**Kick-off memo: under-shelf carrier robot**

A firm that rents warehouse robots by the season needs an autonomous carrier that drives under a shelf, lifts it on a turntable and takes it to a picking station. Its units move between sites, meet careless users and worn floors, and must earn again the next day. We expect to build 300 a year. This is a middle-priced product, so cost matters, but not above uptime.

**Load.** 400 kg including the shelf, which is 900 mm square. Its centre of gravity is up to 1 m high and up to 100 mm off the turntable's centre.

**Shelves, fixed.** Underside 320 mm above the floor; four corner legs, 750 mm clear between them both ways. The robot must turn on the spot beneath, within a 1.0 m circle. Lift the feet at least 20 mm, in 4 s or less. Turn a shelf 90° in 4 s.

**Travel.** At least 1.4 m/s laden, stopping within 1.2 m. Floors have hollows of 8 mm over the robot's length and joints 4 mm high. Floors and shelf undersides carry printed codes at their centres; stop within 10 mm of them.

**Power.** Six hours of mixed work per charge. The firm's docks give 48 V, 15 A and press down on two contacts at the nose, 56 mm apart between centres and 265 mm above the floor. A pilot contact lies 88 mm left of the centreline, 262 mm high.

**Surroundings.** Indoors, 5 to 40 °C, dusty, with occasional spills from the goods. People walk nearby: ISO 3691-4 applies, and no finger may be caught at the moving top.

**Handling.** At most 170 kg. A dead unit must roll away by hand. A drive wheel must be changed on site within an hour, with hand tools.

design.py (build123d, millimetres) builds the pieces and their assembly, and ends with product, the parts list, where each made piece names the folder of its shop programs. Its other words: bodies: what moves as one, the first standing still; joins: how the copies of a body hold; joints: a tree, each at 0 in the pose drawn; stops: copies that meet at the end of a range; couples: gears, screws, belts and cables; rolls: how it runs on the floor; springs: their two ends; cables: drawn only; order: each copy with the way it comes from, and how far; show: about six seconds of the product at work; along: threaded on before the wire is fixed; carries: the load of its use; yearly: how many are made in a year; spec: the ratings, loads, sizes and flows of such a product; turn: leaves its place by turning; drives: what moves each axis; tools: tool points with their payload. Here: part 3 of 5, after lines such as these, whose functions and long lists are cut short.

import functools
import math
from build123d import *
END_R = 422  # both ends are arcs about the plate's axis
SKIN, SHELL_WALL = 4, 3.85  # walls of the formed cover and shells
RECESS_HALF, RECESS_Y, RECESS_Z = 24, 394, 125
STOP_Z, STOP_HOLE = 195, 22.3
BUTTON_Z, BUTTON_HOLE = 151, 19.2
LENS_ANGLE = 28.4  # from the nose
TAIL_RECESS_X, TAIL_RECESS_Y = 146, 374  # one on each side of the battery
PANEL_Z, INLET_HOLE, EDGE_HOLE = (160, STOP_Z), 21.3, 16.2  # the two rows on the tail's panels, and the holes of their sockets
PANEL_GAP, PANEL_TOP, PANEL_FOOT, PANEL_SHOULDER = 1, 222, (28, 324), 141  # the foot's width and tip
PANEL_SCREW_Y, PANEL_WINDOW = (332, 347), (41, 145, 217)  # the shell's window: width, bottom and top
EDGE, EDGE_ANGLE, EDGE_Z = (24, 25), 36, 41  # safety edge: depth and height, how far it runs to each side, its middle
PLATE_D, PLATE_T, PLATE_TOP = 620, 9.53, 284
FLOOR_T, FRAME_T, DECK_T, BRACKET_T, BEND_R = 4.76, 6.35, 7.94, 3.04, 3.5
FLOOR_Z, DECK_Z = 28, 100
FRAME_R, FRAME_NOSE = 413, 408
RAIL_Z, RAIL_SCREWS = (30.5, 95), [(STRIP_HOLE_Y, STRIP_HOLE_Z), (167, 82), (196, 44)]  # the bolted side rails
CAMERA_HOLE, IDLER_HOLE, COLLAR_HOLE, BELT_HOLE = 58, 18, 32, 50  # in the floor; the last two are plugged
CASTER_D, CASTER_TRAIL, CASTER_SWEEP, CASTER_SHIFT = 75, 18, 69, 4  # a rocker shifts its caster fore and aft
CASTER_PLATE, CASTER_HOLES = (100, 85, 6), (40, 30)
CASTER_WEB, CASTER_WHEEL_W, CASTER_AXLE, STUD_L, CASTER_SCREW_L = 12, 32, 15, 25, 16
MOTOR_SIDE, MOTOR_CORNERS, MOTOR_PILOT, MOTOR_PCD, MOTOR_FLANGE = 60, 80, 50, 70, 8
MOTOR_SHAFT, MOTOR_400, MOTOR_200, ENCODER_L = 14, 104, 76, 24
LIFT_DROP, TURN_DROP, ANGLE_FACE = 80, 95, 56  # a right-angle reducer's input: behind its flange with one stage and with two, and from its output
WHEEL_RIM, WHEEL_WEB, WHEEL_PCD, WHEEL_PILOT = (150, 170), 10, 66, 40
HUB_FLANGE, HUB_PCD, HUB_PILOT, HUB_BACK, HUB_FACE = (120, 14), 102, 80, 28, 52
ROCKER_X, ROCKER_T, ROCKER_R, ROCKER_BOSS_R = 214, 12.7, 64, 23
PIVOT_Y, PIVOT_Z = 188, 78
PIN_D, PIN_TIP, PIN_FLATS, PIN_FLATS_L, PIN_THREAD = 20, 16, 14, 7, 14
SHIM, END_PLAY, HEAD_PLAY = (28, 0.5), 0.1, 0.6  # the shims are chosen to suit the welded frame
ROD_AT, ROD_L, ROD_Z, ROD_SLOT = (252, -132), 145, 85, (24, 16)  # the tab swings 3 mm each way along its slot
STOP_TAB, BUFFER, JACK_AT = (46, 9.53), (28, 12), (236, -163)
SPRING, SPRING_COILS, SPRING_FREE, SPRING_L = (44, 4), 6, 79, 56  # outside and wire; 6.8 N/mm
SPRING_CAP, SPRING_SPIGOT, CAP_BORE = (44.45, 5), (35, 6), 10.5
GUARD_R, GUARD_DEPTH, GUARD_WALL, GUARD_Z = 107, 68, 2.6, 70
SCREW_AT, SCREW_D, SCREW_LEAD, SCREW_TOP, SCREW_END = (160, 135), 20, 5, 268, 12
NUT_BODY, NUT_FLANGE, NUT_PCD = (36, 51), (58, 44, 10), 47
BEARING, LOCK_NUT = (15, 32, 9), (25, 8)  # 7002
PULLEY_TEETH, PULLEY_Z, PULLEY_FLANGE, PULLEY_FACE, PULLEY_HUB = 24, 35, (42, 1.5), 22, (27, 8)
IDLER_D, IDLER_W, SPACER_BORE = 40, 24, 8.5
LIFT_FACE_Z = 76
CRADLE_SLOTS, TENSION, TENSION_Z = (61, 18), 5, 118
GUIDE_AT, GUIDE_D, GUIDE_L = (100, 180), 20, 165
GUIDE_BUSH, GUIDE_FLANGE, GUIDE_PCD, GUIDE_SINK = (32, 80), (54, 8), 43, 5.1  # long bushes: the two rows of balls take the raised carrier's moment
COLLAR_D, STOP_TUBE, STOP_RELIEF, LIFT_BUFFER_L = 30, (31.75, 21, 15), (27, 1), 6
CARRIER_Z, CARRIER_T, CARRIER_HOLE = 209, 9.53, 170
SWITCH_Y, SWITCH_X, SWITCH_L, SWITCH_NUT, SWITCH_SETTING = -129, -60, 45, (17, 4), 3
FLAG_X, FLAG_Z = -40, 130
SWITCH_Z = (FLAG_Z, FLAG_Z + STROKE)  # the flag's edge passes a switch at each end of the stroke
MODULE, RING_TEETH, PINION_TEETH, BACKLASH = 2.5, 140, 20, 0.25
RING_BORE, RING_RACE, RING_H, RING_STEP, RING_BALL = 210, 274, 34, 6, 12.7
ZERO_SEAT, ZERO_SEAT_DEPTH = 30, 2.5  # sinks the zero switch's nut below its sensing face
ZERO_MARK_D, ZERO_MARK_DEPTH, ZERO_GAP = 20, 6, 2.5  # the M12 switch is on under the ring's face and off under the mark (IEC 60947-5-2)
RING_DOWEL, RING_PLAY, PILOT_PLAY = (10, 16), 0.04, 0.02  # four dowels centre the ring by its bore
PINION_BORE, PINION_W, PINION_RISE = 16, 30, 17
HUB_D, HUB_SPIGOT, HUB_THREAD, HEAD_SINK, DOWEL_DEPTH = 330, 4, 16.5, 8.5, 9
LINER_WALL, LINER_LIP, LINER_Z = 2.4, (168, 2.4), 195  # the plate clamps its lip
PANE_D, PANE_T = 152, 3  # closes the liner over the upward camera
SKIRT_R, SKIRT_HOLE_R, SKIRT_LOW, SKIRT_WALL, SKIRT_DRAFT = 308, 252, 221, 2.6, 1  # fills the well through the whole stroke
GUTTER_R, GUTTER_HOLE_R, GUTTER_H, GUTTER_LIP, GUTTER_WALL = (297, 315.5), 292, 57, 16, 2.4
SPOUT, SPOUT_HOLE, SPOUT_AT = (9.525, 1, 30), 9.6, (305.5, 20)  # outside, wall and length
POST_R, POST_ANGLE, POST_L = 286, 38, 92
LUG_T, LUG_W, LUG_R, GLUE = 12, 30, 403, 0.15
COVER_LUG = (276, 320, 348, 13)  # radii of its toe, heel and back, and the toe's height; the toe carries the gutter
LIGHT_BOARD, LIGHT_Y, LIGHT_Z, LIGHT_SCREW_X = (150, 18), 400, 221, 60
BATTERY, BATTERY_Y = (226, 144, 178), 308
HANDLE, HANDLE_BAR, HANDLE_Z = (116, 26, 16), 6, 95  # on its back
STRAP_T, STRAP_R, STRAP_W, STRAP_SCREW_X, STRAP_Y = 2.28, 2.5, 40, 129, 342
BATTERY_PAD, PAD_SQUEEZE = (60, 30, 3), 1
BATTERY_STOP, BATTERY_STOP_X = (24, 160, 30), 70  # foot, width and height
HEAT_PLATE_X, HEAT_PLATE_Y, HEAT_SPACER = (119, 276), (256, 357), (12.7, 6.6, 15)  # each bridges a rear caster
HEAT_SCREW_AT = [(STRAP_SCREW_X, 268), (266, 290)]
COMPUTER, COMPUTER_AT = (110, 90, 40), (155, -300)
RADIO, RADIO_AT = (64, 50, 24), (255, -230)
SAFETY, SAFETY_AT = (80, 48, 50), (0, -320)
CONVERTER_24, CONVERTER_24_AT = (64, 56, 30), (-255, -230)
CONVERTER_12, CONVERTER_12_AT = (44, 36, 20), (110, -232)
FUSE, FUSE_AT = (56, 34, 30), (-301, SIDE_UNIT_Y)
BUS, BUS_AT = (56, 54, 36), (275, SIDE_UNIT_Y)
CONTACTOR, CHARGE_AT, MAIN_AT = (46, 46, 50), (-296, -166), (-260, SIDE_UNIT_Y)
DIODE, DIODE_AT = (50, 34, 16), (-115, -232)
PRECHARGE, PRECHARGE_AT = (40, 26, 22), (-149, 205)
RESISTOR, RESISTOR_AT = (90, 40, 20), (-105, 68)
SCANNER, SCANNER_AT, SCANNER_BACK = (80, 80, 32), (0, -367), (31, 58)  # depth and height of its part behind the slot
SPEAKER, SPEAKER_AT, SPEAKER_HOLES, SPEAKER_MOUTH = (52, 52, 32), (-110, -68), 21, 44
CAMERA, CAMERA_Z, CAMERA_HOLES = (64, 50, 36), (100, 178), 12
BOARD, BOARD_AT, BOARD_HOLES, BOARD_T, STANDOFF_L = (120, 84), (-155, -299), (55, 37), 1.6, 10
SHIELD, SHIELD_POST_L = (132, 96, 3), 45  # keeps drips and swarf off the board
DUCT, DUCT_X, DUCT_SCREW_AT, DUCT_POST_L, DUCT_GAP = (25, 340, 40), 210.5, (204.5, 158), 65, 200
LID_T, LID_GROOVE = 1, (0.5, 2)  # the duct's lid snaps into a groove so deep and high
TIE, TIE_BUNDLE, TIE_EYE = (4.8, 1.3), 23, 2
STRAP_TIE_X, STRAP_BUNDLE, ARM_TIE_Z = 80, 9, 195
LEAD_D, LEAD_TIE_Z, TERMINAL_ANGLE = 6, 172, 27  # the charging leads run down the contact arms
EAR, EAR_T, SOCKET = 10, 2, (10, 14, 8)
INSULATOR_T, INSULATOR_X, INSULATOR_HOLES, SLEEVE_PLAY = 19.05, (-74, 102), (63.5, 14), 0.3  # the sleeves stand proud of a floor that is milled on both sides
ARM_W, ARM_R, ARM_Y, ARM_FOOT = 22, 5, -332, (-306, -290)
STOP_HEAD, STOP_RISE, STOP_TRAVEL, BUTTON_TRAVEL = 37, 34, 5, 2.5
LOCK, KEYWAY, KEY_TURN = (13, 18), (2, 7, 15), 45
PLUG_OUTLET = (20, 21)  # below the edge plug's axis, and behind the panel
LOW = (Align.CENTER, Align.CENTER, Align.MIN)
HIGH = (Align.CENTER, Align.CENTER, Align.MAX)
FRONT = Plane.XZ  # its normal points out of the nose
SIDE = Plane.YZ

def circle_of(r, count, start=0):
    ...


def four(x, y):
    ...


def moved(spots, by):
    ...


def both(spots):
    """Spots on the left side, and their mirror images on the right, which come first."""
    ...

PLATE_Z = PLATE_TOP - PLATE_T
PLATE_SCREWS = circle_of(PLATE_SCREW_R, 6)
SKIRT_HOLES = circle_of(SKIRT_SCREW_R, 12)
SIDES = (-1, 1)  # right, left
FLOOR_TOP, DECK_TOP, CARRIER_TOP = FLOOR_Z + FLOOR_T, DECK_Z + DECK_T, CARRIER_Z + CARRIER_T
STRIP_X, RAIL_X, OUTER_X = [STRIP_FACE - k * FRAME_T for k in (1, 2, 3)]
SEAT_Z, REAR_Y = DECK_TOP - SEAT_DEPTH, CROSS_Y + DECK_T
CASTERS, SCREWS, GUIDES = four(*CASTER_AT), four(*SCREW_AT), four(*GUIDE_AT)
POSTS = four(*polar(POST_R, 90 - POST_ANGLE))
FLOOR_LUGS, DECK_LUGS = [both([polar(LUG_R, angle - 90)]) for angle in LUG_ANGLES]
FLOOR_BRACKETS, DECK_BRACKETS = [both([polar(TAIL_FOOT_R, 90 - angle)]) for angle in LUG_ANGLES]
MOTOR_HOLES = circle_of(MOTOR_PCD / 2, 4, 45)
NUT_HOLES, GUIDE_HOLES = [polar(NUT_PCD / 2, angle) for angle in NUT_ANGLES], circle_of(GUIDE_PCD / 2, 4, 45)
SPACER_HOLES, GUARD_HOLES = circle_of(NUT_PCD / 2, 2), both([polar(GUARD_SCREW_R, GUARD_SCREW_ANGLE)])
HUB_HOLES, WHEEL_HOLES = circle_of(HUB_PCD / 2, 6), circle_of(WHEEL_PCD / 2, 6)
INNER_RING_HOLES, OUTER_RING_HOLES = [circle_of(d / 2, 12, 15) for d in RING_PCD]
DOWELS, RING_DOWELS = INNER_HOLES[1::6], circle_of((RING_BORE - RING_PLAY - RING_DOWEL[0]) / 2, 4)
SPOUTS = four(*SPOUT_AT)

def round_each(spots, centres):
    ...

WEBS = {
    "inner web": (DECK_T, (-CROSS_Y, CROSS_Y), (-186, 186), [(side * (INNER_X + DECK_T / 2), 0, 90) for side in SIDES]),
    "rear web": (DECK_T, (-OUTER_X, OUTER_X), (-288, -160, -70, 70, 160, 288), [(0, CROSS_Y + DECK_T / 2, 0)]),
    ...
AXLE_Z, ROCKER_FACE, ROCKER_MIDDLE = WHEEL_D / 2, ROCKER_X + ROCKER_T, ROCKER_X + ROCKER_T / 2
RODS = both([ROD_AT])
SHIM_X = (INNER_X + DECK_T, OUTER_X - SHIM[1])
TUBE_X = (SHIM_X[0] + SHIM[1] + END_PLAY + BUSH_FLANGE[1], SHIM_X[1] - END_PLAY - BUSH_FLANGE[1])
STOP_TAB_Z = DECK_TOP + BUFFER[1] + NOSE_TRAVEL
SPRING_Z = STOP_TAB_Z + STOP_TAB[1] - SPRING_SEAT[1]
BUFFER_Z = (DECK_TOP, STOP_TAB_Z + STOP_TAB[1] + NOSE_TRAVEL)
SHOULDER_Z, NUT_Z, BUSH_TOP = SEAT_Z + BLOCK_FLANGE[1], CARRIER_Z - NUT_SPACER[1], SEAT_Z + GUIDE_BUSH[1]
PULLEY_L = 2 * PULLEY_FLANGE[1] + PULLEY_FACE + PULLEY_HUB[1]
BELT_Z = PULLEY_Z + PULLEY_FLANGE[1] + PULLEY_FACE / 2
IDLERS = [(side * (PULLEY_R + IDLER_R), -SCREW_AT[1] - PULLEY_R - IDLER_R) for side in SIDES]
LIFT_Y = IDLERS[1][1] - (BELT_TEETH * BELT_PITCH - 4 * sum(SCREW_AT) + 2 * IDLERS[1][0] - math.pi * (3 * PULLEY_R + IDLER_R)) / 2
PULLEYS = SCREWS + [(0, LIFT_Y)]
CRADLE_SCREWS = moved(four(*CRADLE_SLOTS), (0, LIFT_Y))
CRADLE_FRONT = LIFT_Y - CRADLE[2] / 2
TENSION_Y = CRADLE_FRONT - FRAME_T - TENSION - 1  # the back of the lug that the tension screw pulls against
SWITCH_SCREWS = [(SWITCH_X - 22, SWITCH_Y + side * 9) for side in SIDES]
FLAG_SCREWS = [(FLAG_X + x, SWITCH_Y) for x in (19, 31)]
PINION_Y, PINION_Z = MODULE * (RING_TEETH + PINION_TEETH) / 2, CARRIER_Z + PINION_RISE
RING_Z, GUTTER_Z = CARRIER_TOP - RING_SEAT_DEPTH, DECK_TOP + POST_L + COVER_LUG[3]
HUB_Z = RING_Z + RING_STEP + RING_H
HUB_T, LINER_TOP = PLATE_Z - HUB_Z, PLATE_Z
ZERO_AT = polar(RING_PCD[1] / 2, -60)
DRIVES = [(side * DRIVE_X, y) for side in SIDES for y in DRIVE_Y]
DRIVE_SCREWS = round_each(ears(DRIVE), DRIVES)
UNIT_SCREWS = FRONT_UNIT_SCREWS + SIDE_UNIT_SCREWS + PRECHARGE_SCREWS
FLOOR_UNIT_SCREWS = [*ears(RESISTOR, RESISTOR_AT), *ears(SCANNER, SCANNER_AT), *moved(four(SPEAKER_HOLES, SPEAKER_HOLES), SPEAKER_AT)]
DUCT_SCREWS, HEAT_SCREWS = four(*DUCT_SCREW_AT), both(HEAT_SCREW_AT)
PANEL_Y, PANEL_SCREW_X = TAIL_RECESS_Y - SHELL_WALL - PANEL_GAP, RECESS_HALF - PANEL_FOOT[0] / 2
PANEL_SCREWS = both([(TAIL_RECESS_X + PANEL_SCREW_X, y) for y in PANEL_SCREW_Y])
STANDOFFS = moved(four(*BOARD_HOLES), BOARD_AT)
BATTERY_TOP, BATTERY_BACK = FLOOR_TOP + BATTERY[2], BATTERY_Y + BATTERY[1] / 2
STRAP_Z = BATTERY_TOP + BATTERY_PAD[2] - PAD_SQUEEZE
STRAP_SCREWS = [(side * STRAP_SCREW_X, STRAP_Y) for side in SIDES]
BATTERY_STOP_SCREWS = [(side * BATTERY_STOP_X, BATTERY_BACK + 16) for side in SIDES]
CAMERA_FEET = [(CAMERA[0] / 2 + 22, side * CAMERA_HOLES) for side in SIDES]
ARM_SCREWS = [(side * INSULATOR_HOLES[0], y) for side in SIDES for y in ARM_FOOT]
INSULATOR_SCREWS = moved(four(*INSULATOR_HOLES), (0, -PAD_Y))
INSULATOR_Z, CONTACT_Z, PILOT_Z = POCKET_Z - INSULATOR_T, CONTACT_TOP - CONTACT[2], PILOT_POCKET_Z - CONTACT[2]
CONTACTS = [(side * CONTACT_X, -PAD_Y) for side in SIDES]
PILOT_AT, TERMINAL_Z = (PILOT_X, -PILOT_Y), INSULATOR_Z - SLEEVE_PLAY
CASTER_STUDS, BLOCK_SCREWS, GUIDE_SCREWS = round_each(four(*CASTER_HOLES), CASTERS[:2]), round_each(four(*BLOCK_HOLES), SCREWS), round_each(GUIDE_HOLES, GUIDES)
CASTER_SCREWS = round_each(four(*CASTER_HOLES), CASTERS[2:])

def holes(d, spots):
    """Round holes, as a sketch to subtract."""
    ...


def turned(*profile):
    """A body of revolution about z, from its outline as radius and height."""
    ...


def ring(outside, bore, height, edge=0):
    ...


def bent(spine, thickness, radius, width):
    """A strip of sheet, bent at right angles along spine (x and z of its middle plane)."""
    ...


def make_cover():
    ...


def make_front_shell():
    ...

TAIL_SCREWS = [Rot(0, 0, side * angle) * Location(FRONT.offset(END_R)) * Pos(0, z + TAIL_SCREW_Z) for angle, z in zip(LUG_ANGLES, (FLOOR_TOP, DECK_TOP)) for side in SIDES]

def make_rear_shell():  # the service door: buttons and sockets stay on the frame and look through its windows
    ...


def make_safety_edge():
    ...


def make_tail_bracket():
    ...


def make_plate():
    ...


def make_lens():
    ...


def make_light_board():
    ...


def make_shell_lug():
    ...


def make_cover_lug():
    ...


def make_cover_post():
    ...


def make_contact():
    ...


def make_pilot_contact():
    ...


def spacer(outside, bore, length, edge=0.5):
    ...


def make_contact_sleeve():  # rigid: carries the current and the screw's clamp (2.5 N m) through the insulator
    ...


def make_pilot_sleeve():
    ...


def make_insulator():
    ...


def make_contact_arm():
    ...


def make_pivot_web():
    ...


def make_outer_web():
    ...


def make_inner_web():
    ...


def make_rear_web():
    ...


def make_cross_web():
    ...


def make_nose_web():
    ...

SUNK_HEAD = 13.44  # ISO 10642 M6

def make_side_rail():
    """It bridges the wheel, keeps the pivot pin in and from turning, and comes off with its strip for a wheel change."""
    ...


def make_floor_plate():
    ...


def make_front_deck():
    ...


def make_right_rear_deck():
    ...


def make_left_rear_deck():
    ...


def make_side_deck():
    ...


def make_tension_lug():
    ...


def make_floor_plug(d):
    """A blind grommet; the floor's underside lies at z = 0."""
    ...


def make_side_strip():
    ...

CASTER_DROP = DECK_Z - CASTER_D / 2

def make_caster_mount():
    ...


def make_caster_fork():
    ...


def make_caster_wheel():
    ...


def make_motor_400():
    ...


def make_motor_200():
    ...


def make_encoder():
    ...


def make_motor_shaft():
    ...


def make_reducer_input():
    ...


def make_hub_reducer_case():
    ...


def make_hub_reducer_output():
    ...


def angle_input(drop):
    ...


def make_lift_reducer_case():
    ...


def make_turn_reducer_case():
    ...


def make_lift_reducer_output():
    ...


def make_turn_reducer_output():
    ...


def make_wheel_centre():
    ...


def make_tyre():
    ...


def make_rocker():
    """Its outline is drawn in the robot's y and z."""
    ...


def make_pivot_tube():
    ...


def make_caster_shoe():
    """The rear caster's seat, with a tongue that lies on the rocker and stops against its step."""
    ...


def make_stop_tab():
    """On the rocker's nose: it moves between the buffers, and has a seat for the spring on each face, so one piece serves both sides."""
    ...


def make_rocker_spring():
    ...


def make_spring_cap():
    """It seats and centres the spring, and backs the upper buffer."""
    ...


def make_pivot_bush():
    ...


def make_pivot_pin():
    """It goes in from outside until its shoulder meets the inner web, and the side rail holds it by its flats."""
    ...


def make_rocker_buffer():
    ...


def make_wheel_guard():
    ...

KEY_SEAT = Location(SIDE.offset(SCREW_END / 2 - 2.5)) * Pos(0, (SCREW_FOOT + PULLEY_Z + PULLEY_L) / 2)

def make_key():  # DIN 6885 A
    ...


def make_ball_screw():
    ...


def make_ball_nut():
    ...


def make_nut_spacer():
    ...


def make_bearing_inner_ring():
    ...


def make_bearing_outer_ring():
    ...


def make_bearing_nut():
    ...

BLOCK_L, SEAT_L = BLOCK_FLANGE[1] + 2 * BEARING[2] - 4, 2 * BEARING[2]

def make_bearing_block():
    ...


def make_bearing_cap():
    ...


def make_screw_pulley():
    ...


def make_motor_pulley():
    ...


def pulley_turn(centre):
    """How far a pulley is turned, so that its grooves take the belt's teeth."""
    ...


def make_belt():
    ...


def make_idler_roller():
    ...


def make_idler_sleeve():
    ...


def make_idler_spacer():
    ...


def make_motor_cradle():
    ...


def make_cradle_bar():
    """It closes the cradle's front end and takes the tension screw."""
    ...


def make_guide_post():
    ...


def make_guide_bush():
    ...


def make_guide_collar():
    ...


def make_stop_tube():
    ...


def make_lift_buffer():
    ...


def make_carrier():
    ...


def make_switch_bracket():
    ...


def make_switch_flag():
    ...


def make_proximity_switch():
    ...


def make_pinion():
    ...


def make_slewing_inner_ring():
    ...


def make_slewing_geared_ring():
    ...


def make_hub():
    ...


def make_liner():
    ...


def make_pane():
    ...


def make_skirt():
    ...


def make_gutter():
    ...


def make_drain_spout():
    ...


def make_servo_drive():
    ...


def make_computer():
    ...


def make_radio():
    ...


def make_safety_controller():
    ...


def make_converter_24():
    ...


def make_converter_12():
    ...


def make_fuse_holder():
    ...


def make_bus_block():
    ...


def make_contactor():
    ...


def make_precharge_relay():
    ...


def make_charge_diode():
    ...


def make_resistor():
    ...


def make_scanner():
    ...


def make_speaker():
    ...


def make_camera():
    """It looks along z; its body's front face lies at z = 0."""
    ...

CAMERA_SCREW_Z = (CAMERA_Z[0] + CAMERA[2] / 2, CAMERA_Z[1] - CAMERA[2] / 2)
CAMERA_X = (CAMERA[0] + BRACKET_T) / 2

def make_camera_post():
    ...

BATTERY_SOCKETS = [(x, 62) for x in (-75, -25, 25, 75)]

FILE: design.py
def make_battery():
    with BuildPart() as battery:
        Box(*BATTERY, align=LOW)
        fillet(battery.edges().filter_by(Axis.Z) + battery.edges().group_by(Axis.Z)[-1], 4)
        with Locations(*[(x, y, BATTERY[2]) for x, y in BATTERY_SOCKETS]):
            Box(20, 11, 14, align=LOW)
        with BuildSketch(Plane.XY.offset(HANDLE_Z)):  # handle
            with Locations((0, BATTERY[1] / 2)):
                RectangleRounded(HANDLE[0], 2 * HANDLE[1], 2 * HANDLE_BAR)
                RectangleRounded(HANDLE[0] - 2 * HANDLE_BAR, 2 * (HANDLE[1] - HANDLE_BAR), HANDLE_BAR, mode=Mode.SUBTRACT)
        extrude(amount=HANDLE[2] / 2, both=True)
    return battery.part


HEAT_Z = DECK_TOP + HEAT_SPACER[2]
DRIVE_Z = HEAT_Z + FRAME_T
STRAP_X = BATTERY[0] / 2 + 0.5 + STRAP_T / 2
STRAP_SPINE = [(x * side, z + STRAP_T / 2) for side in SIDES for x, z in [(STRAP_SCREW_X + 10, DRIVE_Z), (STRAP_X, DRIVE_Z), (STRAP_X, STRAP_Z)][::-side]]

def make_battery_strap():
    with BuildPart() as strap:
        add(bent(STRAP_SPINE, STRAP_T, STRAP_R, STRAP_W))
        extrude(holes(6.6, moved(STRAP_SCREWS, (0, -STRAP_Y))), CARRIER_Z, mode=Mode.SUBTRACT)
    return strap.part


def make_battery_pad():
    with BuildPart() as pad:
        Box(*BATTERY_PAD, align=HIGH)
    return pad.part


STOP_SPINE = [(BATTERY_BACK + BATTERY_STOP[0], FLOOR_TOP + BRACKET_T / 2), (BATTERY_BACK + BRACKET_T / 2, FLOOR_TOP + BRACKET_T / 2), (BATTERY_BACK + BRACKET_T / 2, FLOOR_TOP + BATTERY_STOP[2])]


def make_battery_stop():
    with BuildPart() as stop:
        add(bent(STOP_SPINE, BRACKET_T, BEND_R, BATTERY_STOP[1]))
        extrude(holes(4.5, [(y, x) for x, y in BATTERY_STOP_SCREWS]), DECK_Z, mode=Mode.SUBTRACT)
    return stop.part


def make_heat_plate():
    with BuildPart() as plate:
        with BuildSketch() as outline:
            with Locations((HEAT_PLATE_X[0], HEAT_PLATE_Y[0])):
                Rectangle(HEAT_PLATE_X[1] - HEAT_PLATE_X[0], HEAT_PLATE_Y[1] - HEAT_PLATE_Y[0], align=Align.MIN)
            Circle(FRAME_R, mode=Mode.INTERSECT)
            fillet(outline.vertices(), 4)
            add(holes(6.6, HEAT_SCREW_AT + STRAP_SCREWS[1:]), mode=Mode.SUBTRACT)
            add(holes(4, DRIVE_SCREWS[4:]), mode=Mode.SUBTRACT)  # M4
            add(holes(5, PANEL_SCREWS[2:]), mode=Mode.SUBTRACT)  # M5
        extrude(amount=FRAME_T)
    return plate.part


def make_heat_spacer():
    return spacer(*HEAT_SPACER)


PANEL_SPINE = [(PANEL_FOOT[1], DRIVE_Z + FLOOR_T / 2), (PANEL_Y - FLOOR_T / 2, DRIVE_Z + FLOOR_T / 2), (PANEL_Y - FLOOR_T / 2, PANEL_TOP)]


def tail_panel(side, *bores):
    """It stands on a heat plate behind a window of the rear shell; its foot leaves room for the battery's strap."""
    with BuildPart() as panel:
        add(bent(PANEL_SPINE, FLOOR_T, ARM_R, 2 * RECESS_HALF))
        with BuildSketch():
            with Locations((PANEL_Y, side * PANEL_FOOT[0])):
                Rectangle(PANEL_Y, 2 * RECESS_HALF)
            add(holes(6, [(y, -side * PANEL_SCREW_X) for y in PANEL_SCREW_Y]))
        extrude(amount=PANEL_SHOULDER, mode=Mode.SUBTRACT)
        with BuildSketch(SIDE):
            for d, z in zip(bores, PANEL_Z):
                add(holes(d, [(0, z)]))
        extrude(amount=END_R, mode=Mode.SUBTRACT)
    return panel.part


def make_service_panel():
    return tail_panel(-1, BUTTON_HOLE, INLET_HOLE)


def make_stop_panel():
    return tail_panel(1, EDGE_HOLE, STOP_HOLE)


def make_board_shield():
    with BuildPart() as shield:
        with BuildSketch():
            RectangleRounded(*SHIELD[:2], 12)
            add(holes(3.4, four(*BOARD_HOLES)), mode=Mode.SUBTRACT)
        extrude(amount=SHIELD[2])
    return shield.part


def make_interface_board():
    with BuildPart() as board:
        with BuildSketch():
            RectangleRounded(*BOARD, 3)
            add(holes(3.2, four(*BOARD_HOLES)), mode=Mode.SUBTRACT)
        extrude(amount=BOARD_T)
    return board.part


def make_standoff(d, flats, length):
    with BuildPart() as standoff:
        extrude(hexagon(flats), length)
        Cylinder(d / 2, 6, align=HIGH)
        with Locations((0, 0, length)):
            Hole(d / 2, d + 4)
    return standoff.part


def closed_tie(width, height):
    """Drawn closed round a strip and the cables on it, which run along z."""
    with BuildPart() as tie:
        with BuildSketch():
            RectangleRounded(width + 2 * TIE[1], height + 2 * TIE[1], TIE[1] + 0.2)
            with Locations((0, height / 2)):
                Rectangle(8, 5.6, align=LOW[1:])  # head
            Rectangle(width, height, mode=Mode.SUBTRACT)
        extrude(amount=TIE[0] / 2, both=True)
    return tie.part


def make_strap_tie():
    return closed_tie(STRAP_W, STRAP_T + STRAP_BUNDLE)


def make_lead_tie():
    return closed_tie(ARM_W + LEAD_D, LEAD_D)


EYE_LOOP = (12, TIE_BUNDLE / 2 + 4)  # the loop's middle, ahead of the screw and above the post


def make_eye_tie():
    with BuildPart() as tie:
        with BuildSketch():
            with Locations((0, -EYE_LOOP[0] / 2)):
                SlotCenterToCenter(EYE_LOOP[0], 10, rotation=90)
            Circle(5.2 / 2, mode=Mode.SUBTRACT)
        extrude(amount=TIE_EYE)
        with Locations((0, -EYE_LOOP[0], 0)):
            Box(8, TIE[0], EYE_LOOP[1] - TIE_BUNDLE / 2, align=LOW)  # head
        add(Pos(0, TIE[0] / 2 - EYE_LOOP[0], EYE_LOOP[1]) * Rot(90, 0, 0) * ring(TIE_BUNDLE + 2 * TIE[1], TIE_BUNDLE, TIE[0]))
    return tie.part


def make_duct():
    with BuildPart() as duct:
        Box(*DUCT, align=LOW)
        with Locations((0, 0, 1.5)):
            Box(DUCT[0] - 3, DUCT[1], DUCT[2], align=LOW, mode=Mode.SUBTRACT)
        with Locations((0, 0, 12)):
            with GridLocations(0, 25, 1, 13):
                Box(DUCT[0], 8, DUCT[2], align=LOW, mode=Mode.SUBTRACT)
        with Locations((-DUCT[0] / 2, 0, 6)):
            Box(DUCT[0], DUCT_GAP, DUCT[2], align=LOW, mode=Mode.SUBTRACT)  # fingers broken out for the motors' cables
        with Locations(*[(DUCT_SCREW_AT[0] - DUCT_X, side * DUCT_SCREW_AT[1], 0) for side in SIDES]):
            Hole(5.5 / 2)
        with Locations(*[(side * DUCT[0] / 2, 0, DUCT[2] - LID_GROOVE[1]) for side in SIDES]):
            Box(2 * LID_GROOVE[0], DUCT[1], LID_GROOVE[1], align=HIGH, mode=Mode.SUBTRACT)
    return duct.part


def make_duct_lid():
    half, (barb, rise) = DUCT[0] / 2, LID_GROOVE
    hook = [(half, 0), (half, -rise), (half - barb, -rise), (half, -2 * rise), (half + LID_T, -2 * rise), (half + LID_T, LID_T)]
    with BuildPart() as lid:
        with BuildSketch(FRONT):
            Polygon(*hook, *[(-x, z) for x, z in hook[::-1]], align=None)
        extrude(amount=DUCT[1] / 2, both=True)
    return lid.part


def make_ring_terminal():
    with BuildPart() as terminal:
        with BuildSketch():
            Circle(5)
            Rectangle(13, 4.8, align=(Align.MIN, Align.CENTER))
            Circle(5.3 / 2, mode=Mode.SUBTRACT)
        extrude(amount=1)
        with BuildSketch(SIDE.offset(11)):
            add(holes(6.6, [(0, 3.5)]))
        extrude(amount=14)
    return terminal.part


# ---------------------------------------------------------------- buttons: the panel's face lies at z = 0


def make_stop_body():
    with BuildPart() as body:
        Cylinder(29.5 / 2, 9, align=LOW)
        fillet(body.edges().sort_by(Axis.Z)[-1], 1.2)
        Cylinder(22 / 2, 13, align=HIGH)  # M22 x 1.5
        with Locations((0, 0, 9)):
            Hole(18.3 / 2, STOP_TRAVEL + 2)
    return body.part


def make_stop_head():
    with BuildPart() as head:
        with Locations((0, 0, STOP_RISE)):
            Cylinder(STOP_HEAD / 2, STOP_RISE - 9 - STOP_TRAVEL, align=HIGH)
            fillet(head.edges().sort_by(Axis.Z)[-1], 11)
            fillet(head.edges().sort_by(Axis.Z)[0], 2)
        with Locations((0, 0, 7.5)):
            Cylinder(18 / 2, STOP_RISE / 2, align=LOW)
    return head.part


def make_stop_nut():
    with BuildPart() as nut:
        with BuildSketch():
            Circle(29 / 2)
            add(holes(3, circle_of(29 / 2, 12)), mode=Mode.SUBTRACT)
            Circle(22 / 2, mode=Mode.SUBTRACT)
        extrude(amount=6)
    return nut.part


def make_stop_contacts():
    with BuildPart() as contacts:
        with Locations((0, 0, -13)):
            Box(29.5, 29.5, 6, align=HIGH)
        with Locations((-5, 0, -19), (5, 0, -19)):
            Box(9.7, 38, 28, align=HIGH)
    return contacts.part


def make_button_body():
    with BuildPart() as body:
        Cylinder(22 / 2, 2, align=LOW)
        chamfer(body.edges().sort_by(Axis.Z)[-1], 0.8)
        Cylinder(19 / 2, 16, align=HIGH)  # M19 x 1
        Cylinder(17 / 2, 30, align=HIGH)
        with Locations((0, 0, 2)):
            Hole(17.2 / 2, 2.6 + BUTTON_TRAVEL)
    return body.part


def make_button():
    with BuildPart() as button:
        with Locations((0, 0, -0.5)):
            Cylinder(17 / 2, 5.5, align=LOW)
        fillet(button.edges().sort_by(Axis.Z)[-1], 0.8)
    return button.part


def make_key_switch_body():
    with BuildPart() as body:
        Cylinder(22 / 2, 4, align=LOW)
        chamfer(body.edges().sort_by(Axis.Z)[-1], 1.5)
        Cylinder(19 / 2, 16, align=HIGH)  # M19 x 1
        Cylinder(17 / 2, 30, align=HIGH)
        with Locations((0, 0, 4)):
            Hole(LOCK[0] / 2 + 0.05, LOCK[1] + 0.05)
    return body.part


def make_lock_barrel():  # flush, with its key drawn
    with BuildPart() as barrel:
        with Locations((0, 0, 4)):
            Cylinder(LOCK[0] / 2, LOCK[1], align=HIGH)
            Box(*KEYWAY, align=HIGH, mode=Mode.SUBTRACT)
    return barrel.part


def make_edge_socket():  # IEC 61076-2-101
    with BuildPart() as socket:
        extrude(hexagon(19), 3)
        Cylinder(16 / 2, 14, align=HIGH)  # M16 x 1.5
        with Locations((0, 0, 3)):
            Hole(12 / 2, 10)  # M12 x 1
    return socket.part


def make_edge_plug():  # angled, with its lead downward
    with BuildPart() as plug:
        with Locations((0, 0, 3)):
            Cylinder(12 / 2, 8, align=HIGH)  # M12 x 1
            Cylinder(15 / 2, PLUG_OUTLET[1] + 4, align=LOW)
        fillet(plug.edges().sort_by(Axis.Z)[-1], 1.5)
        with BuildSketch(FRONT):
            add(holes(10, [(0, PLUG_OUTLET[1])]))
        extrude(amount=PLUG_OUTLET[0])
    return plug.part


def make_charging_socket():
    with BuildPart() as socket:
        Cylinder(28 / 2, 3, align=LOW)
        Cylinder(25 / 2, 14, align=LOW)  # its cap
        chamfer(socket.edges().sort_by(Axis.Z)[-1], 1.5)
        Cylinder(21 / 2, 18, align=HIGH)  # M21 x 1
    return socket.part


# ---------------------------------------------------------------- standard parts


def hexagon(flats):
    with BuildSketch() as outline:
        RegularPolygon(flats / 2, 6, major_radius=False)
    return outline.sketch


def screw(d, length, head, height, key, top=None):
    with BuildPart() as body:
        crown = [(head / 2, height - d / 10), (head / 2 - d / 10, height)] if top is None else [(head / 2, 0.15 * height), (0.4 * head, 0.65 * height), (top / 2, height)]
        add(turned((0, -length), (d / 2 - d / 10, -length), (d / 2, d / 10 - length), (d / 2, 0), (head / 2, 0), *crown, (0, height)))
        extrude(Pos(0, 0, height) * hexagon(key), -0.55 * height, mode=Mode.SUBTRACT)
    return body.part


@functools.cache
def make_cap_screw(d, length):  # ISO 4762
    return screw(d, length, {3: 5.5, 4: 7, 5: 8.5, 6: 10, 8: 13}[d], d, {3: 2.5, 4: 3, 5: 4, 6: 5, 8: 6}[d])


@functools.cache
def make_button_screw(d, length):  # ISO 7380
    return screw(d, length, {4: 7.6, 5: 9.5, 8: 14}[d], 0.55 * d, {4: 2.5, 5: 3, 8: 5}[d], 0.9 * d)


def make_sunk_screw(d, length):  # ISO 10642
    with BuildPart() as body:
        add(turned((0, -length), (d / 2 - d / 10, -length), (d / 2, d / 10 - length), (d / 2, (d - SUNK_HEAD) / 2), (SUNK_HEAD / 2, 0), (0, 0)))
        extrude(hexagon(4), -2.5, mode=Mode.SUBTRACT)
    return body.part


def make_hex_screw(d, length):  # ISO 4017
    with BuildPart() as body:
        Cylinder(d / 2, length, align=HIGH)
        chamfer(body.edges().sort_by(Axis.Z)[0], d / 10)
        extrude(hexagon(10), 4)
    return body.part


def make_tapping_screw():
    return screw(2.9, 9.5, 5.5, 2.4, 2, 3.5)


def make_set_screw(d, length):  # ISO 4026
    with BuildPart() as body:
        Cylinder(d / 2, length, align=HIGH)
        chamfer(body.edges().sort_by(Axis.Z)[0], 0.6)
        extrude(hexagon(d / 2), -2.3, mode=Mode.SUBTRACT)
    return body.part


def make_nut(d, flats, height, collar=0):
    with BuildPart() as nut:
        extrude(hexagon(flats), height)
        if collar:
            Cylinder(flats / 2 - 0.5, height + collar, align=LOW)
            chamfer(nut.edges().sort_by(Axis.Z)[-1], d / 10)
        Hole(d / 2)
    return nut.part


def make_rod(d, length, align):
    with BuildPart() as rod:
        Cylinder(d / 2, length, align=align)
        chamfer(rod.edges().filter_by(GeomType.CIRCLE), d / 10)
    return rod.part


def make_insert():
    return turned((5 / 2, 0), (5 / 2, -8), (6 / 2, -8), (6 / 2, 0))


# ---------------------------------------------------------------- places

OVER, ALONG = Rot(180, 0, 0), Rot(0, 0, 90)


def at(spots, z, turn=Rot()):
    return [Pos(x, y, z) * turn for x, y in spots]


def within(places, inner):
    return [place * spot for place in places for spot in inner]


def outward(spots, z):
    return [Pos(x, y, z) * Rot(0, 0, math.degrees(math.atan2(y, x))) for x, y in spots]


def standing(name):
    return [Pos(x, y) * Rot(0, 0, heading) * Location(FRONT.offset(-WEBS[name][0] / 2)) for x, y, heading in WEBS[name][3]]


def either_way_up(z, thickness):
    """A flat piece that is drawn for the left side, and turned over for the right."""
    return [Pos(0, 0, z + thickness) * Rot(0, 180, 0), Pos(0, 0, z)]


def across(side, x, y, z):
    """On the right (-1) or the left (1), with z pointing away from the middle."""
    return Location(Plane((side * x, y, z), x_dir=(0, side, 0), z_dir=(side, 0, 0)))


def centred(side, x, thickness):
    return Location(SIDE.offset(side * (x + thickness / 2) - thickness / 2))


AXLES = [across(side, ROCKER_FACE, 0, AXLE_Z) for side in SIDES]
FORKS = at(CASTERS, DECK_Z, Rot(0, 0, 90))
LIFT_REDUCER, TURN_REDUCER = Pos(0, LIFT_Y, LIFT_FACE_Z) * OVER, Pos(0, PINION_Y, CARRIER_Z)
MOTORS = [*within(AXLES, [Pos(0, 0, -HUB_BACK)]), LIFT_REDUCER * angle_input(LIFT_DROP) * Rot(0, 0, 180), TURN_REDUCER * angle_input(TURN_DROP)]  # right, left, lift, turn
MOTOR_LENGTHS = (MOTOR_400, MOTOR_400, MOTOR_400, MOTOR_200)
ENCODERS = [motor * Pos(0, 0, -length) for motor, length in zip(MOTORS, MOTOR_LENGTHS)]
SPINDLES = [Pos(centre) * Rot(0, 0, pulley_turn(centre)) for centre in PULLEYS]
SET_SCREW = lambda bore: Location(FRONT.offset(bore / 2 + 6)) * Pos(0, PULLEY_Z + PULLEY_L - PULLEY_HUB[1] / 2)
PINION = Pos(0, PINION_Y) * Rot(0, 0, 180 / PINION_TEETH)
LENSES = [Rot(0, 0, side * LENS_ANGLE) for side in SIDES]
LIGHTS = within(LENSES, [Location(FRONT.offset(LIGHT_Y - BOARD_T)) * Pos(0, LIGHT_Z)])
STOP, BUTTON = [Location(FRONT.offset(RECESS_Y)) * Pos(0, z) for z in (STOP_Z, BUTTON_Z)]
TAIL = Rot(0, 0, 180)
RELEASE, INLET, EDGE_SOCKET, REAR_STOP = [TAIL * Location(FRONT.offset(PANEL_Y)) * Pos(-side * TAIL_RECESS_X, z) for side in SIDES for z in PANEL_Z]
STOPS = [STOP, REAR_STOP]
SWITCHES = [*[across(1, FLAG_X - BRACKET_T / 2 - 2, SWITCH_Y, z) for z in SWITCH_Z], Pos(*ZERO_AT, RING_Z + RING_STEP - ZERO_GAP)]
SWITCH_NUTS = [*[across(1, SWITCH_X + x, SWITCH_Y, z) for z in SWITCH_Z for x in (BRACKET_T / 2, -BRACKET_T / 2 - SWITCH_NUT[1])], *at([ZERO_AT], CARRIER_TOP - ZERO_SEAT_DEPTH), *at([ZERO_AT], CARRIER_Z - SWITCH_NUT[1])]
LUGS = outward(FLOOR_LUGS, FLOOR_TOP) + outward(DECK_LUGS, DECK_TOP)
TERMINALS = [Pos(*spot, TERMINAL_Z) * Rot(0, 0, 90 - side * TERMINAL_ANGLE) * OVER for spot, side in zip(CONTACTS + [PILOT_AT], (*SIDES, 0))]
BOARD_Z = DECK_TOP + STANDOFF_L
SHIELD_Z, DUCT_Z = BOARD_Z + BOARD_T + SHIELD_POST_L, DECK_TOP + DUCT_POST_L
EYE_TIES = [Location(Plane((side * INSULATOR_HOLES[0], ARM_Y + FLOOR_T / 2, ARM_TIE_Z), x_dir=(0, 0, -side), z_dir=(0, 1, 0))) for side in SIDES]
LEAD_AT = (INSULATOR_HOLES[0] - (ARM_W + LEAD_D) / 2, ARM_Y + (LEAD_D - FLOOR_T) / 2)
IDLER_Z, GUIDE_Z = BELT_Z - IDLER_W / 2, CARRIER_Z - GUIDE_L


def copies(piece, places):
    return [place * piece for place in places]


if __name__ == "__main__":
    assembly = Compound(children=[
        make_cover(),  # Cover-1
        make_front_shell(),  # Front shell-1
        TAIL * make_rear_shell(),  # Rear shell-1
        Pos(0, 0, PLATE_Z) * make_plate(),  # Plate-1
        *copies(make_lens(), LENSES),  # Lens
        *copies(make_light_board(), LIGHTS),  # Light board
        *copies(make_tapping_screw(), within(LIGHTS, at([(side * LIGHT_SCREW_X, 0) for side in SIDES], 0, OVER))),  # Light screw
        *copies(make_shell_lug(), LUGS),  # Shell lug
        *copies(make_insert(), within(LUGS, [OVER])),  # Insert
        *copies(make_button_screw(5, 12), at(FLOOR_LUGS, FLOOR_Z, OVER) + at(DECK_LUGS, DECK_Z, OVER)),  # Shell screw
        *copies(make_tail_bracket(), outward(FLOOR_BRACKETS, FLOOR_TOP) + outward(DECK_BRACKETS, DECK_TOP)),  # Tail bracket
        *copies(make_cap_screw(5, 8), at(FLOOR_BRACKETS, FLOOR_TOP + BRACKET_T) + at(DECK_BRACKETS, DECK_TOP + BRACKET_T)),  # Tail bracket screw
        *copies(make_button_screw(5, 12), within([TAIL], TAIL_SCREWS)),  # Tail screw
        TAIL * Pos(0, 0, EDGE_Z) * make_safety_edge(),  # Safety edge-1
        *copies(make_cover_lug(), [Rot(0, 0, math.degrees(math.atan2(y, x))) * Location(FRONT.offset(-LUG_T / 2)) for x, y in POSTS]),  # Cover lug
        Pos(0, 0, GUTTER_Z) * make_gutter(),  # Gutter-1
        *copies(make_drain_spout(), at(SPOUTS, GUTTER_Z + GUTTER_WALL - SPOUT[2])),  # Drain spout
        *copies(make_cover_post(), at(POSTS, DECK_TOP)),  # Cover post
        *copies(make_cap_screw(5, 16), at(POSTS, DECK_Z, OVER)),  # Post screw
        *copies(ring(10, 5.3, 1), at(POSTS, DECK_TOP + POST_L + COVER_LUG[3])),  # Cover washer
        *copies(make_cap_screw(5, 25), at(POSTS, DECK_TOP + POST_L + COVER_LUG[3] + 1)),  # Cover screw
        *copies(make_stop_body(), STOPS),  # Stop button body
        *copies(make_stop_head(), STOPS),  # Stop button head
        *copies(make_stop_nut(), [STOP * Pos(0, 0, -SHELL_WALL - 6), REAR_STOP * Pos(0, 0, -FLOOR_T - 6)]),  # Stop button nut
        *copies(make_stop_contacts(), STOPS),  # Stop button contacts
        BUTTON * make_button_body(),  # Start button body-1
        BUTTON * make_button(),  # Start button-1
        BUTTON * Pos(0, 0, -SHELL_WALL - 3) * make_nut(19, 22, 3),  # Start button nut-1
        RELEASE * make_key_switch_body(),  # Release button body-1
        RELEASE * make_lock_barrel(),  # Release button-1
        RELEASE * Pos(0, 0, -FLOOR_T - 3) * make_nut(19, 22, 3),  # Release button nut-1
        INLET * make_charging_socket(),  # Charging socket-1
        INLET * Pos(0, 0, -FLOOR_T - 4) * make_nut(21, 26, 4),  # Charging socket nut-1
        EDGE_SOCKET * make_edge_socket(),  # Edge socket-1
        EDGE_SOCKET * Pos(0, 0, -FLOOR_T - 3) * make_nut(16, 19, 3),  # Edge socket nut-1
        EDGE_SOCKET * make_edge_plug(),  # Edge plug-1
        Pos(-TAIL_RECESS_X, 0) * ALONG * make_service_panel(),  # Service panel-1
        Pos(TAIL_RECESS_X, 0) * ALONG * make_stop_panel(),  # Stop panel-1
        *copies(make_cap_screw(5, 12), at(PANEL_SCREWS, DRIVE_Z + FLOOR_T)),  # Panel screw
        Pos(0, 0, FLOOR_Z) * make_floor_plate(),  # Floor plate-1
        Pos(0, 0, DECK_Z) * make_front_deck(),  # Front deck-1
        Pos(0, 0, DECK_Z) * make_right_rear_deck(),  # Right rear deck-1
        Pos(0, 0, DECK_Z) * make_left_rear_deck(),  # Left rear deck-1
        *copies(make_side_deck(), either_way_up(DECK_Z, DECK_T)),  # Side deck
        *copies(make_side_rail(), [across(side, RAIL_X, 0, 0) for side in SIDES]),  # Side rail
        *copies(make_outer_web(), standing("outer web")),  # Outer web
        *copies(make_rear_web(), standing("rear web")),  # Rear web
        *copies(make_pivot_web(), standing("pivot web")),  # Pivot web
        *copies(make_inner_web(), standing("inner web")),  # Inner web
        *copies(make_cross_web(), standing("cross web")),  # Cross web
        *copies(make_nose_web(), standing("nose web")),  # Nose web
        *copies(make_side_strip(), [centred(side, STRIP_X, FRAME_T) for side in SIDES]),  # Side strip
        *copies(make_sunk_screw(6, 16), [across(side, STRIP_X, y, z) for side in SIDES for y, z in both(RAIL_SCREWS)]),  # Rail screw
        *copies(make_floor_plug(COLLAR_HOLE), at(GUIDES, FLOOR_Z)),  # Small plug
        *copies(make_floor_plug(BELT_HOLE), at(PULLEYS, FLOOR_Z)),  # Large plug
        *copies(make_caster_mount(), at(CASTERS, DECK_Z)),  # Caster mount
        *copies(make_caster_fork(), FORKS),  # Caster fork
        *copies(make_caster_wheel(), within(FORKS, [Pos(CASTER_TRAIL, side * (CASTER_WEB + 1) / 2, -CASTER_DROP) * Rot(-side * 90, 0, 0) for side in SIDES])),  # Caster wheel
        *copies(make_rod(8, STUD_L, HIGH), at(CASTER_STUDS, DECK_TOP)),  # Caster stud
        *copies(make_nut(8, 13, 6.8, 2.4), at(CASTER_STUDS, DECK_Z - CASTER_PLATE[2], OVER)),  # Caster nut
        *copies(make_button_screw(8, CASTER_SCREW_L), at(CASTER_SCREWS, DECK_Z - CASTER_PLATE[2], OVER)),  # Caster screw
        *copies(make_motor_400(), MOTORS[:3]),  # Motor 400 W
        MOTORS[3] * make_motor_200(),  # Motor 200 W-1
        *copies(make_encoder(), ENCODERS[:3]),  # Encoder 400 W
        ENCODERS[3] * make_encoder(),  # Encoder 200 W-1
        *copies(make_motor_shaft(), MOTORS[:3]),  # Motor shaft 400 W
        MOTORS[3] * make_motor_shaft(),  # Motor shaft 200 W-1
        *copies(make_cap_screw(5, 16), within(MOTORS, at(MOTOR_HOLES, -MOTOR_FLANGE, OVER))),  # Motor screw
        *copies(make_hub_reducer_case(), AXLES),  # Hub reducer case
        *copies(make_reducer_input(), MOTORS[:2]),  # Hub reducer input
        *copies(make_hub_reducer_output(), AXLES),  # Hub reducer output
        *copies(make_cap_screw(8, 25), within(AXLES, at(HUB_HOLES, -ROCKER_T, OVER))),  # Hub reducer screw
        *copies(make_wheel_centre(), AXLES),  # Wheel centre
        *copies(make_tyre(), AXLES),  # Tyre
        *copies(make_cap_screw(8, 20), within(AXLES, at(WHEEL_HOLES, HUB_FACE + WHEEL_WEB))),  # Wheel screw
        *copies(make_rocker(), [centred(side, ROCKER_X, ROCKER_T) for side in SIDES]),  # Rocker
        *copies(make_pivot_tube(), [across(side, TUBE_X[0], PIVOT_Y, PIVOT_Z) for side in SIDES]),  # Pivot tube
        *copies(make_caster_shoe(), either_way_up(DECK_Z, ROCKER_T)),  # Caster shoe
        *copies(make_wheel_guard(), AXLES),  # Wheel guard
        *copies(make_button_screw(5, 12), within(AXLES, at(GUARD_HOLES, GUARD_WALL))),  # Guard screw
        *copies(make_pivot_bush(), [across(side, x, PIVOT_Y, PIVOT_Z) * turn for side in SIDES for x, turn in zip(TUBE_X, (OVER, Rot()))]),  # Pivot bush
        *copies(ring(SHIM[0], PIN_D, SHIM[1]), [across(side, x, PIVOT_Y, PIVOT_Z) for side in SIDES for x in SHIM_X]),  # Pivot shim
        *copies(make_pivot_pin(), [across(side, STRIP_X, PIVOT_Y, PIVOT_Z) * OVER for side in SIDES]),  # Pivot pin
        *copies(make_stop_tab(), either_way_up(STOP_TAB_Z, STOP_TAB[1])),  # Stop tab
        *copies(make_rod(10, ROD_L, HIGH), at(RODS, ROD_Z + ROD_L)),  # Stop rod
        *copies(make_rocker_buffer(), at(RODS, BUFFER_Z[0]) + at(RODS, BUFFER_Z[1])),  # Rocker buffer
        *copies(make_rocker_spring(), at(RODS, SPRING_Z)),  # Rocker spring
        *copies(make_spring_cap(), at(RODS, SPRING_Z + SPRING_L)),  # Spring cap
        *copies(make_nut(10, 16, 8.4, 3), at(RODS, SPRING_Z + SPRING_L + SPRING_CAP[1]) + at(RODS, DECK_Z, OVER)),  # Rod nut
        *copies(make_ball_screw(), within(SPINDLES[:4], [Pos(0, 0, SHOULDER_Z)])),  # Ball screw
        *copies(make_ball_nut(), at(SCREWS, NUT_Z)),  # Ball nut
        *copies(make_nut_spacer(), at(SCREWS, NUT_Z)),  # Nut spacer
        *copies(make_cap_screw(6, 18), at(round_each(NUT_HOLES, SCREWS), NUT_Z - NUT_FLANGE[2], OVER)),  # Nut screw
        *copies(make_cap_screw(6, 18), at(round_each(SPACER_HOLES, SCREWS), CARRIER_TOP)),  # Carrier screw
        *copies(make_bearing_inner_ring(), at(SCREWS, SHOULDER_Z - BEARING[2]) + at(SCREWS, SHOULDER_Z - SEAT_L)),  # Bearing inner ring

        *copies(make_bearing_outer_ring(), at(SCREWS, SHOULDER_Z - BEARING[2]) + at(SCREWS, SHOULDER_Z - SEAT_L)),  # Bearing outer ring
        *copies(make_bearing_nut(), at(SCREWS, SHOULDER_Z - SEAT_L)),  # Bearing nut
        *copies(make_bearing_block(), at(SCREWS, SHOULDER_Z)),  # Bearing block
        *copies(make_bearing_cap(), at(SCREWS, SHOULDER_Z)),  # Bearing cap
        *copies(make_cap_screw(6, 20), at(BLOCK_SCREWS, SHOULDER_Z + BRACKET_T)),  # Block screw
        *copies(make_key(), within(SPINDLES[:4], [KEY_SEAT])),  # Key
        *copies(make_screw_pulley(), within(SPINDLES[:4], [Pos(0, 0, PULLEY_Z)])),  # Screw pulley
        SPINDLES[4] * Pos(0, 0, PULLEY_Z) * make_motor_pulley(),  # Motor pulley-1
        *copies(make_set_screw(5, 6), within(SPINDLES[:4], [SET_SCREW(SCREW_END)]) + [SPINDLES[4] * SET_SCREW(MOTOR_SHAFT)]),  # Set screw
        Pos(0, 0, BELT_Z) * make_belt(),  # Belt-1
        *copies(make_idler_sleeve(), at(IDLERS, IDLER_Z)),  # Idler sleeve
        *copies(make_idler_roller(), at(IDLERS, IDLER_Z + 0.5)),  # Idler roller
        *copies(make_idler_spacer(), at(IDLERS, IDLER_Z + IDLER_W)),  # Idler spacer
        *copies(make_cap_screw(8, 90), at(IDLERS, IDLER_Z, OVER)),  # Idler screw
        *copies(make_nut(8, 13, 6.8, 2.4), at(IDLERS, DECK_TOP)),  # Idler nut
        Pos(0, LIFT_Y) * make_motor_cradle(),  # Motor cradle-1
        Location(FRONT.offset(-CRADLE_FRONT)) * make_cradle_bar(),  # Cradle bar-1
        Location(FRONT.offset(-TENSION_Y)) * make_tension_lug(),  # Tension lug-1
        Location(FRONT.offset(FRAME_T - TENSION_Y)) * Pos(0, TENSION_Z) * make_hex_screw(6, 20),  # Tension screw-1
        *copies(ring(12, 6.4, 1.6), at(CRADLE_SCREWS, DECK_TOP + BRACKET_T)),  # Cradle washer
        *copies(make_cap_screw(6, 12), at(CRADLE_SCREWS, DECK_TOP + BRACKET_T + 1.6)),  # Cradle screw
        LIFT_REDUCER * make_lift_reducer_case(),  # Lift reducer case-1
        MOTORS[2] * make_reducer_input(),  # Lift reducer input-1
        SPINDLES[4] * Pos(0, 0, LIFT_FACE_Z) * OVER * make_lift_reducer_output(),  # Lift reducer output-1
        *copies(make_cap_screw(5, 12), within([LIFT_REDUCER], at(MOTOR_HOLES, BRACKET_T))),  # Lift reducer screw
        *copies(make_guide_bush(), at(GUIDES, SEAT_Z)),  # Guide bush
        *copies(make_cap_screw(5, 10), at(GUIDE_SCREWS, SEAT_Z + GUIDE_FLANGE[1] - GUIDE_SINK)),  # Bush screw
        *copies(make_stop_tube(), at(GUIDES, BUSH_TOP)),  # Stop tube
        *copies(make_lift_buffer(), at(GUIDES, BUSH_TOP + STOP_TUBE[2])),  # Lift buffer
        *copies(make_guide_post(), at(GUIDES, GUIDE_Z)),  # Guide post
        *copies(make_cap_screw(8, 25), at(GUIDES, CARRIER_TOP)),  # Guide screw
        *copies(make_guide_collar(), at(GUIDES, GUIDE_Z - FLOOR_T)),  # Guide collar
        *copies(make_button_screw(8, 16), at(GUIDES, GUIDE_Z - FLOOR_T, OVER)),  # Collar screw
        Pos(0, 0, CARRIER_Z) * make_carrier(),  # Carrier-1
        Pos(0, SWITCH_Y) * make_switch_bracket(),  # Switch bracket-1
        Pos(0, SWITCH_Y) * make_switch_flag(),  # Switch flag-1
        *copies(make_cap_screw(4, 10), at(FLAG_SCREWS, CARRIER_Z - BRACKET_T, OVER)),  # Flag screw
        *copies(make_proximity_switch(), SWITCHES),  # Proximity switch
        *copies(make_nut(12, *SWITCH_NUT), SWITCH_NUTS),  # Switch nut
        *copies(make_cap_screw(5, 10), at(SWITCH_SCREWS, DECK_TOP + BRACKET_T)),  # Bracket screw
        *copies(make_cap_screw(4, 8), at(CAMERA_FEET + BATTERY_STOP_SCREWS, FLOOR_TOP + BRACKET_T)),  # Foot screw
        TURN_REDUCER * make_turn_reducer_case(),  # Turn reducer case-1
        MOTORS[3] * make_reducer_input(),  # Turn reducer input-1
        PINION * Pos(0, 0, CARRIER_Z) * make_turn_reducer_output(),  # Turn reducer output-1
        *copies(make_button_screw(5, 20), within([TURN_REDUCER], at(MOTOR_HOLES, CARRIER_T))),  # Turn reducer screw
        PINION * Pos(0, 0, PINION_Z) * make_pinion(),  # Pinion-1
        PINION * Pos(0, 0, PINION_Z + PINION_W) * ring(22, 5.3, 2),  # Pinion washer-1
        PINION * Pos(0, 0, PINION_Z + PINION_W + 2) * make_cap_screw(5, 12),  # Pinion screw-1
        *copies(make_rod(*RING_DOWEL, LOW), at(RING_DOWELS, CARRIER_Z)),  # Ring dowel
        Pos(0, 0, RING_Z) * make_slewing_inner_ring(),  # Slewing inner ring-1
        Pos(0, 0, RING_Z + RING_STEP) * make_slewing_geared_ring(),  # Slewing geared ring-1
        *copies(make_cap_screw(8, 35), at(INNER_RING_HOLES, RING_Z + RING_H - HEAD_SINK)),  # Ring screw
        Pos(0, 0, HUB_Z) * make_hub(),  # Hub-1
        *copies(make_cap_screw(8, 20), at(OUTER_RING_HOLES, PLATE_Z - HEAD_SINK)),  # Hub screw
        *copies(make_rod(4, 16, LOW), at(DOWELS, PLATE_Z - DOWEL_DEPTH)),  # Dowel
        Pos(0, 0, LINER_TOP) * make_liner(),  # Liner-1
        Pos(0, 0, LINER_Z - PANE_T) * make_pane(),  # Pane-1
        Pos(0, 0, PLATE_Z) * make_skirt(),  # Skirt-1
        *copies(make_button_screw(4, 8), at(SKIRT_HOLES, PLATE_Z - SKIRT_WALL, OVER)),  # Skirt screw
        *copies(make_cap_screw(6, 16), at(PLATE_SCREWS, PLATE_TOP - 6.5)),  # Plate screw
        make_camera_post(),  # Camera post-1
        *copies(make_camera(), [Pos(0, 0, CAMERA_Z[0]) * OVER, Pos(0, 0, CAMERA_Z[1])]),  # Camera
        *copies(make_cap_screw(4, 10), [across(1, CAMERA_X + BRACKET_T / 2, side * CAMERA_HOLES, z) for z in CAMERA_SCREW_Z for side in SIDES]),  # Camera screw
        Pos(0, BATTERY_Y, FLOOR_TOP) * make_battery(),  # Battery-1
        Pos(0, STRAP_Y) * make_battery_strap(),  # Battery strap-1
        Pos(0, STRAP_Y, STRAP_Z) * make_battery_pad(),  # Battery pad-1
        Rot(0, 0, 90) * make_battery_stop(),  # Battery stop-1
        *copies(make_cap_screw(6, 30), at(STRAP_SCREWS, DRIVE_Z + STRAP_T)),  # Strap screw
        *copies(make_heat_spacer(), at(HEAT_SCREWS + STRAP_SCREWS, DECK_TOP)),  # Heat spacer
        *copies(make_heat_plate(), either_way_up(HEAT_Z, FRAME_T)),  # Heat plate
        *copies(make_cap_screw(6, 30), at(HEAT_SCREWS, DRIVE_Z)),  # Heat plate screw
        *copies(make_servo_drive(), at(DRIVES, DRIVE_Z)),  # Servo drive
        *copies(make_cap_screw(4, 8), at(DRIVE_SCREWS, DRIVE_Z + EAR_T)),  # Drive screw
        Pos(*COMPUTER_AT, DECK_TOP) * make_computer(),  # Computer-1
        Pos(*RADIO_AT, DECK_TOP) * make_radio(),  # Radio-1
        Pos(*SAFETY_AT, DECK_TOP) * make_safety_controller(),  # Safety controller-1
        Pos(*CONVERTER_24_AT, DECK_TOP) * make_converter_24(),  # Converter 24 V-1
        Pos(*CONVERTER_12_AT, DECK_TOP) * make_converter_12(),  # Converter 12 V-1
        Pos(*FUSE_AT, DECK_TOP) * ALONG * make_fuse_holder(),  # Fuse block-1
        Pos(*BUS_AT, DECK_TOP) * ALONG * make_bus_block(),  # Bus block-1
        *copies(make_contactor(), at([CHARGE_AT, MAIN_AT], DECK_TOP, ALONG)),  # Contactor
        Pos(*PRECHARGE_AT, DECK_TOP) * ALONG * make_precharge_relay(),  # Precharge relay-1
        Pos(*RESISTOR_AT, FLOOR_TOP) * make_resistor(),  # Braking resistor-1
        Pos(*DIODE_AT, DECK_TOP) * make_charge_diode(),  # Charge diode-1
        Pos(*SCANNER_AT, FLOOR_TOP) * make_scanner(),  # Scanner-1
        Pos(*SPEAKER_AT, FLOOR_TOP) * make_speaker(),  # Speaker-1
        *copies(make_cap_screw(4, 6), at(FLOOR_UNIT_SCREWS, FLOOR_TOP + EAR_T)),  # Floor screw
        *copies(make_cap_screw(4, 8), at(UNIT_SCREWS, DECK_TOP + EAR_T)),  # Unit screw
        *copies(make_standoff(3, 5.5, STANDOFF_L), at(STANDOFFS, DECK_TOP)),  # Standoff
        Pos(*BOARD_AT, BOARD_Z) * make_interface_board(),  # Interface board-1
        *copies(make_standoff(3, 5.5, SHIELD_POST_L), at(STANDOFFS, BOARD_Z + BOARD_T)),  # Shield post
        Pos(*BOARD_AT, SHIELD_Z) * make_board_shield(),  # Board shield-1
        *copies(make_cap_screw(3, 8), at(STANDOFFS, SHIELD_Z + SHIELD[2])),  # Board screw
        *copies(make_standoff(5, 8, DUCT_POST_L), at(DUCT_SCREWS, DECK_TOP)),  # Duct post
        *copies(make_duct(), [turn * Pos(DUCT_X, 0, DUCT_Z) for turn in (TAIL, Rot())]),  # Cable duct
        *copies(make_button_screw(5, 8), at(DUCT_SCREWS, DUCT_Z + 1.5)),  # Duct screw
        *copies(make_duct_lid(), at(both([(DUCT_X, 0)]), DUCT_Z + DUCT[2])),  # Duct lid
        *copies(make_eye_tie(), EYE_TIES),  # Eye tie
        *copies(make_button_screw(5, 8), within(EYE_TIES, [Pos(0, 0, TIE_EYE)])),  # Tie screw
        *copies(make_strap_tie(), [across(1, side * STRAP_TIE_X, STRAP_Y, STRAP_Z + (STRAP_T + STRAP_BUNDLE) / 2) for side in SIDES]),  # Strap tie
        *copies(make_contact_arm(), at([(side * INSULATOR_HOLES[0], 0) for side in SIDES], 0, Rot(0, 0, 90))),  # Contact arm
        *copies(make_cap_screw(6, 12), at(ARM_SCREWS, DECK_TOP + FLOOR_T)),  # Arm screw
        *copies(make_lead_tie(), at(both([(INSULATOR_HOLES[0] - LEAD_D / 2, LEAD_AT[1])]), LEAD_TIE_Z, TAIL)),  # Lead tie
        Pos(0, 0, INSULATOR_Z) * make_insulator(),  # Insulator-1
        *copies(make_button_screw(4, 16), at(INSULATOR_SCREWS, CONTACT_Z)),  # Insulator screw
        *copies(make_contact(), at(CONTACTS, CONTACT_Z)),  # Contact
        Pos(*PILOT_AT, PILOT_Z) * make_pilot_contact(),  # Pilot contact-1
        *copies(make_contact_sleeve(), at(CONTACTS, TERMINAL_Z)),  # Contact sleeve
        Pos(*PILOT_AT, TERMINAL_Z) * make_pilot_sleeve(),  # Pilot sleeve-1
        *copies(make_ring_terminal(), TERMINALS),  # Ring terminal
        *copies(make_cap_screw(5, 20), at(CONTACTS, TERMINAL_Z - 1, OVER)),  # Contact screw
        Pos(*PILOT_AT, TERMINAL_Z - 1) * OVER * make_cap_screw(5, 16),  # Pilot screw-1
    ])


# ---------------------------------------------------------------- product


def some(name, first, last=None):
    return [f"{name}-{k}" for k in range(first, (last or first) + 1)]


def share(name, count, k):
    """The k-th lot, from 0, of count copies."""
    return some(name, count * k + 1, count * (k + 1))
